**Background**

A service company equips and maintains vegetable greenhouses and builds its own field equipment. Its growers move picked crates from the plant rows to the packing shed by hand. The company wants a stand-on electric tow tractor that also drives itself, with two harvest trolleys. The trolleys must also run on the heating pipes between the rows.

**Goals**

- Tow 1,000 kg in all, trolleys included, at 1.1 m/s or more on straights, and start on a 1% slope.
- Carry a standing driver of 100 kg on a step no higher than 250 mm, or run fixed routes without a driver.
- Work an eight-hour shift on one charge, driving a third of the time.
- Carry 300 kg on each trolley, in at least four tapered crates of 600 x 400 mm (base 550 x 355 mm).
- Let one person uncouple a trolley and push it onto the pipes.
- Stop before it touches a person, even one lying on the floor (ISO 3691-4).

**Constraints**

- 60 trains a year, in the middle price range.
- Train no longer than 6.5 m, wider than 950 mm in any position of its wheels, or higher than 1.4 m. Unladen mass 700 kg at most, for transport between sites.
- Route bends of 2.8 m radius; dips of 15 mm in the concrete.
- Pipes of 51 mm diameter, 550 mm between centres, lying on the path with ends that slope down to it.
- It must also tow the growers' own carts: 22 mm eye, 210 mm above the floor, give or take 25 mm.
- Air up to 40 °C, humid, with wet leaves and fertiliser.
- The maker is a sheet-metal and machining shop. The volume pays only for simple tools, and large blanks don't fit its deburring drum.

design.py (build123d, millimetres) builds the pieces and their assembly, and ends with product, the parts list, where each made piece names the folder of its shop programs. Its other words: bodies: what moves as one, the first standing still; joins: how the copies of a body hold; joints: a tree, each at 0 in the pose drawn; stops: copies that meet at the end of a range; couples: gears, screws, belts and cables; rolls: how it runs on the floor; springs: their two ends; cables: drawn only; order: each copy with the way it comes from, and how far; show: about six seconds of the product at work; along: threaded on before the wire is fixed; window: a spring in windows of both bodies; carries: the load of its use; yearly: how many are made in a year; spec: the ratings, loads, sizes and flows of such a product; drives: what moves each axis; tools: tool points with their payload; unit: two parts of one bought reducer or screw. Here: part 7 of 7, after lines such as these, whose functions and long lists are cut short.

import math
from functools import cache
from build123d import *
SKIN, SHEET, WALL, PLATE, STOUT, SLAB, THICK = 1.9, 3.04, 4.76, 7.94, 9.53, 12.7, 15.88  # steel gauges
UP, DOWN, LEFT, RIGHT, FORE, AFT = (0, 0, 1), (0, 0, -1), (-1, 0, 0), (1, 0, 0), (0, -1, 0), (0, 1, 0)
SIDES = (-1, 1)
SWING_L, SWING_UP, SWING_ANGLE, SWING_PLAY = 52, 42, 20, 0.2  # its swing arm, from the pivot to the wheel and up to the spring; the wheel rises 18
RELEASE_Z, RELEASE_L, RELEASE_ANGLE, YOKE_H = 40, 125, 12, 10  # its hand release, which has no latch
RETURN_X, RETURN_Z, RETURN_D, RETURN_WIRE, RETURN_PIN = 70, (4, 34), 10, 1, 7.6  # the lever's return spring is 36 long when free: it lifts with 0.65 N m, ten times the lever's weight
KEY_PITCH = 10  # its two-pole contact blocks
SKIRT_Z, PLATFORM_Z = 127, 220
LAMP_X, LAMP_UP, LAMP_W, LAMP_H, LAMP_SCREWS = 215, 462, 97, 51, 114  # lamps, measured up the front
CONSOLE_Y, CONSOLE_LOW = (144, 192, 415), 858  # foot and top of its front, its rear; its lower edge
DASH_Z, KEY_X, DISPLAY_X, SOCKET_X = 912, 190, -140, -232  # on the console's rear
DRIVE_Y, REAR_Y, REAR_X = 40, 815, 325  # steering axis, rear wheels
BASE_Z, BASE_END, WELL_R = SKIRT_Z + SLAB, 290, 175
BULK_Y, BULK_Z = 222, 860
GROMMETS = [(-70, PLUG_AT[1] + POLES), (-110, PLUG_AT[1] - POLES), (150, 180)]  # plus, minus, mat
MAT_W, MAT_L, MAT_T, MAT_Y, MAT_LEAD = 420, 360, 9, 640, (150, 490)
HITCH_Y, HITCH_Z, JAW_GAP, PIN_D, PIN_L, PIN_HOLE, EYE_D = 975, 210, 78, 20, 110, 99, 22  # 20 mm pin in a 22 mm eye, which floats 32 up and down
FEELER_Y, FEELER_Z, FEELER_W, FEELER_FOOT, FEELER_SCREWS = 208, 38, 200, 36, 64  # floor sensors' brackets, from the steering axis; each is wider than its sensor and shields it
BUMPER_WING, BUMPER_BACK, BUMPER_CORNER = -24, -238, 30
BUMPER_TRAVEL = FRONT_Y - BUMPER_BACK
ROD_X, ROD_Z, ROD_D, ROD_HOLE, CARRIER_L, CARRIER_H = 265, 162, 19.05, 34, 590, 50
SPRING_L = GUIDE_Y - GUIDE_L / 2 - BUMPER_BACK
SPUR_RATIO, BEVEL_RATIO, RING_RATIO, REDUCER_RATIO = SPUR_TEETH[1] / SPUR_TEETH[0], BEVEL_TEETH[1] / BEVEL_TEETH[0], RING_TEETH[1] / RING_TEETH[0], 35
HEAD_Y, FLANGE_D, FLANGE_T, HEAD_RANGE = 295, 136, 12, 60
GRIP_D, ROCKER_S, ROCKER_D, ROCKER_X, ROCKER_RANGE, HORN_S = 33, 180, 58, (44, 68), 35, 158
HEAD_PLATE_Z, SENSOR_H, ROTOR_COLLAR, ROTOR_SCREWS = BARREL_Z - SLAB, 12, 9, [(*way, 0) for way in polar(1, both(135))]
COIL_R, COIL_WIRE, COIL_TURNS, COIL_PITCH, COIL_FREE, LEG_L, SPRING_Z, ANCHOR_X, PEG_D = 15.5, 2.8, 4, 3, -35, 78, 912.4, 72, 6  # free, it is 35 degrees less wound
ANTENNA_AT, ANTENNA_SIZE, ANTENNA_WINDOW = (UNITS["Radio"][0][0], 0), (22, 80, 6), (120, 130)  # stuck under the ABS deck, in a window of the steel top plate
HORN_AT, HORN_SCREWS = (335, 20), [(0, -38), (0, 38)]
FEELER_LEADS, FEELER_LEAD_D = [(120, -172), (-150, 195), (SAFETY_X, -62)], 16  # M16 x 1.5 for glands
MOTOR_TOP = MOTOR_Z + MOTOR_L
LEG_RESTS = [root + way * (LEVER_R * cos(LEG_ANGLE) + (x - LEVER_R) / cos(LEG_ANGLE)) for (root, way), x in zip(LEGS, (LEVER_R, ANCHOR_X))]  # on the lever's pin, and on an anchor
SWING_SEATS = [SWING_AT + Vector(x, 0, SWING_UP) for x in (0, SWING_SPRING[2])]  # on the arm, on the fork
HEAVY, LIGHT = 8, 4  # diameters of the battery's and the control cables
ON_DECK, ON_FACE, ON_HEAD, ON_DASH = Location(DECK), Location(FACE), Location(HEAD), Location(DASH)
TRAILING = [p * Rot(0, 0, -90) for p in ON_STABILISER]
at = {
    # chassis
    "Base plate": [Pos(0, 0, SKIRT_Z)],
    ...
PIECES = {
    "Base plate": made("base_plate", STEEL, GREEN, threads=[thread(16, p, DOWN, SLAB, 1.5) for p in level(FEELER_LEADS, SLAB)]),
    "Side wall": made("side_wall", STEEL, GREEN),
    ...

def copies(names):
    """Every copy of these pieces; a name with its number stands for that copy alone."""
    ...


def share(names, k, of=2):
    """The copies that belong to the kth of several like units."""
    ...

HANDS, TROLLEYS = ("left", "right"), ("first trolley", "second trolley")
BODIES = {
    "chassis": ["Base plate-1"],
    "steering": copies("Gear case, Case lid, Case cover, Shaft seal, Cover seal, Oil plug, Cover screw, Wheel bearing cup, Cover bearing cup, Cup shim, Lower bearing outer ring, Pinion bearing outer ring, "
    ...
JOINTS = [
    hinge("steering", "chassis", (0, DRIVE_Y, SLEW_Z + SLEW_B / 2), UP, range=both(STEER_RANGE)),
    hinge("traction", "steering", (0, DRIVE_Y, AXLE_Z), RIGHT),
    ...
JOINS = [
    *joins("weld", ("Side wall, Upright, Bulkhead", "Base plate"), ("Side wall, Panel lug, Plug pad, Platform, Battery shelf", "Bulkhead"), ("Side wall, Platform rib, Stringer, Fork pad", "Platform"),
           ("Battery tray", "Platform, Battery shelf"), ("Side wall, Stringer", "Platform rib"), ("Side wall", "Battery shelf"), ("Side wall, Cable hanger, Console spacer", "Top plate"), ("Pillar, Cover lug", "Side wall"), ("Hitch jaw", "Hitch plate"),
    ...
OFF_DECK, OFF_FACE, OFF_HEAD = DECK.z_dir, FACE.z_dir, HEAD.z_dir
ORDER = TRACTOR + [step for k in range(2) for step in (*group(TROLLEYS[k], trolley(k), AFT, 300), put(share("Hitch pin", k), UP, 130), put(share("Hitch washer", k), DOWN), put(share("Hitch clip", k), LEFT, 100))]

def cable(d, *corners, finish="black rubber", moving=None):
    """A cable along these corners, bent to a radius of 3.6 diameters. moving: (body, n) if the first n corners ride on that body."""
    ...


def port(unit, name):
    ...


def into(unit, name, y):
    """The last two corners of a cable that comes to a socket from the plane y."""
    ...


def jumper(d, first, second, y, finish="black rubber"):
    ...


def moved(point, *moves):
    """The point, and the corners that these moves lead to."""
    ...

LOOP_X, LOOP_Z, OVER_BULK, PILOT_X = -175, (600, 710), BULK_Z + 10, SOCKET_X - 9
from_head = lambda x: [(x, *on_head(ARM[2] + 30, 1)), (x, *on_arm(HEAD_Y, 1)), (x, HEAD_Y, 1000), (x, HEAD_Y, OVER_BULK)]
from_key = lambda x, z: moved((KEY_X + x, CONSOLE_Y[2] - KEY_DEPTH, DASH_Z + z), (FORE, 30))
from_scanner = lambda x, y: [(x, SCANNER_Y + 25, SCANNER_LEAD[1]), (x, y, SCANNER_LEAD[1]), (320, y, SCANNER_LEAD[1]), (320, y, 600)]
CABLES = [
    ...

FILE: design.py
    cable(5, *from_head(2.6), (port("Safety relay", "head")[0], 92, OVER_BULK), *into("Safety relay", "head", 92), moving=("head", 3)),
    *[cable(LIGHT, *from_key(s * KEY_PITCH, -15), (230 + s * KEY_PITCH, 240, 880), (port("Safety relay", mode)[0], 96, OVER_BULK), *into("Safety relay", mode, 96)) for s, mode in zip(SIDES, ("manual", "automatic"))],
    cable(LIGHT, *moved((PILOT_X, CONSOLE_Y[2] - 28, DASH_Z), (FORE, 40)), (PILOT_X, 250, OVER_BULK + 8), (PILOT_X, 97, OVER_BULK), (port("Safety relay", "charge")[0], 97, BULK_Z), *into("Safety relay", "charge", 97)),
    jumper(LIGHT, ("Traction drive", "encoder"), ("Safety relay", "speed"), 73, "green rubber"), jumper(LIGHT, ("Steering drive", "encoder"), ("Safety relay", "angle"), 73, "green rubber"),
    cable(LIGHT, (*MAT_LEAD, PLATFORM_Z - 12), (*MAT_LEAD, GROMMETS[2][1]), (GROMMETS[2][0], 202, GROMMETS[2][1]), (360, 202, GROMMETS[2][1]), (360, 96, 480), (360, 96, 600), *into("Safety relay", "mat", 96)),
    # head, dash and the other sensors
    cable(5, *from_head(-2.6), (87, 130, OVER_BULK), *into("Board", "head", 130), moving=("head", 3)),
    cable(LIGHT, *moved((0, HEAD_Y - 23.5, HEAD_PLATE_Z - 8), (FORE, 18), (DOWN, 64)), (62, 132, 880), *into("Board", "angle", 132)),
    cable(LIGHT, *from_key(0, 15), (150, 240, 880), (150, 132, 875), (150, 132, 700), *into("Converter", "on", 132)),
    cable(LIGHT, *moved((DISPLAY_X, CONSOLE_Y[2] - 28, DASH_Z), (FORE, 30)), (-60, 240, 885), (115, 120, OVER_BULK), *into("Board", "dash", 120)),
    cable(LIGHT, *from_scanner(-2.2, -131), *into("Board", "scanner", -80)),
    *[cable(LIGHT, *moved((ON_FACE * Pos(s * LAMP_X, LAMP_UP, -SKIN - 18)).position, (-OFF_FACE, 30)), (137, -125, 640), *into("Board", "lamps", -70)) for s in SIDES],
    cable(2.8, *moved((at["Antenna"][0] * Pos(0, 0, -ANTENNA_SIZE[2])).position, (-OFF_DECK, 30)), *into("Radio", "antenna", 40)),
    cable(LIGHT, *moved((HORN_AT[0] + 22, HORN_AT[1], BASE_Z + 36), (UP, 550)), *into("Board", "horn", HORN_AT[1])),
    cable(5, (90, DRIVE_Y - FEELER_Y + 6, FEELER_Z + 10), (FEELER_LEADS[0][0], DRIVE_Y - FEELER_Y + 6, FEELER_Z + 10), (*FEELER_LEADS[0], 100), (*FEELER_LEADS[0], 195), (200, -138, 205), (200, -138, 520), *into("Board", "sensors", -50)),
    cable(5, (-45, DRIVE_Y + FEELER_Y - 15, 60), (-110, DRIVE_Y + FEELER_Y - 15, 60), (*FEELER_LEADS[1], 80), (*FEELER_LEADS[1], 190), (-120, 213, 260), (-120, 213, 470), (140, 200, 490), (140, 130, 560), (140, 130, 690),
          *into("Board", "sensors", 130)),
]

product = {
    "name": "Greenhouse tugger AGV with two harvest trolleys", "yearly": 60,
    "pieces": PIECES, "bodies": BODIES, "joins": JOINS, "joints": JOINTS, "order": ORDER, "cables": CABLES,
    "stops": [{"joint": "bumper", "at": 0, "between": ["Rod flag-1", "Tail guide-1"]}, {"joint": "bumper", "at": BUMPER_TRAVEL, "between": ["Bumper-1", "Lower band-1"]},
              *[{"joint": "head", "at": s * HEAD_RANGE, "between": ["Head lever-1", pin]} for s, pin in zip(SIDES, copies("Stop sleeve"))],
              *[{"joint": "brake release", "at": end, "between": ["Brake lever-1", "Brake body-1"]} for end in (0, RELEASE_ANGLE)],
              *[{"joint": f"{hand} stabiliser arm", "at": end, "between": share("Stabiliser arm, Stabiliser fork", k)} for k, hand in enumerate(HANDS) for end in (0, SWING_ANGLE)]],
    "couples": [{"follows": "bevel shaft", "drive": "traction", "ratio": BEVEL_RATIO, "between": ["Bevel pinion-1", "Crown wheel-1"]},
                {"follows": "traction rotor", "drive": "bevel shaft", "ratio": -SPUR_RATIO, "between": ["Motor pinion-1", "Spur wheel-1"]},
                {"follows": "steering pinion", "drive": "steering", "ratio": -RING_RATIO, "between": ["Steering pinion-1", "Steering ring-1"]},
                {"follows": "steering rotor", "drive": "steering pinion", "ratio": REDUCER_RATIO, "between": ["Reducer input-1", "Reducer output-1"], "unit": True}],
    "springs": [*[{"copy": spring, "from": ["bumper", [s * ROD_X, BUMPER_BACK, ROD_Z]], "to": ["chassis", [s * ROD_X, BUMPER_BACK + SPRING_L, ROD_Z]]} for s, spring in zip(SIDES, copies("Bumper spring"))],
                {"copy": "Brake lever spring-1", **{end: [body, [RETURN_X, DRIVE_Y, MOTOR_TOP + z]] for end, body, z in zip(("from", "to"), ("steering", "brake release"), RETURN_Z)}},
                *[{"copy": spring, **{end: [f"{hand} {body}", list((p * Pos(seat)).position)] for end, body, seat in zip(("from", "to"), ("stabiliser arm", "stabiliser"), SWING_SEATS)}}
                  for spring, p, hand in zip(copies("Stabiliser spring"), TRAILING, HANDS)],
                {"copy": "Centring spring-1", **{end: [body, list(tip + Vector(0, HEAD_Y, SPRING_Z))] for end, body, tip in zip(("from", "to"), ("head", "chassis"), LEG_RESTS)}, "window": True}],
    # Steering: 1.27 N m x 215.25 x 0.9, limited to what the reducer bears. Traction: 5 N m x 28 x 0.9, for 1,090 N at 1.29 m/s; the drive gives 2.5 times that for a start.
    "drives": [{"joint": "steering", "by": ["Steering motor case-1", "Steering motor rotor-1"], "rated": 245, "peak": 270, "speed": 84, "brake": False},
               {"joint": "traction", "by": ["Traction motor case-1", "Traction motor rotor-1"], "rated": 125, "peak": 310, "speed": 643, "brake": True}],
    "rolls": {"along": list(FORE), "driven_by": "traction",
              "wheels": [["traction", "Drive wheel tread-1"], *[[f"{hand} rear wheel", tyre] for hand, tyre in zip(HANDS, copies("Rear wheel tread"))],
                         *[[f"middle wheel {k + 1}", tyre] for k, tyre in enumerate(copies("Middle wheel tread"))], *[[f"castor wheel {k + 1}", tyre] for k, tyre in enumerate(copies("Castor wheel"))]]},
    "tools": [{"on": "Hitch pin-1", "at": [0, HITCH_Y, HITCH_Z], "payload_kg": 1000}],  # all that the tractor may tow, on its own wheels; a trolley is rated 300 kg
    "carries": [{"on": ["Presence mat-1"], "newtons": 1000}, *[{"on": share("Track rollers", k), "newtons": 3000} for k in range(2)]],
    "show": [{"light": True, "seconds": 0.4},
             {"move": {"throttle": ROCKER_RANGE, "traction": 540}, "seconds": 1.6},
             {"move": {"head": 35, "steering": 50, "traction": 720, TROLLEYS[0]: -14, TROLLEYS[1]: -10, **{f"castor {k + 1}": 20 if k % 4 < 2 else -20 for k in range(8)}}, "seconds": 1.4},
             {"move": {"head": -35, "steering": -50, "traction": 1000, TROLLEYS[0]: 14, TROLLEYS[1]: 10, **{f"castor {k + 1}": -20 if k % 4 < 2 else 20 for k in range(8)}}, "seconds": 1.8},
             {"move": {"head": 0, "steering": 0, "throttle": 0, "traction": 1260, TROLLEYS[0]: 0, TROLLEYS[1]: 0, **{f"castor {k + 1}": 0 for k in range(8)}}, "seconds": 1.3}],
    "spec": {"grams": 560000, "volts": 48, "run_hours": 8, "loads": [{"on": "Hitch pin-1", "newtons": 2700, "way": list(AFT), "at": [0, HITCH_Y, HITCH_Z]}]},
}
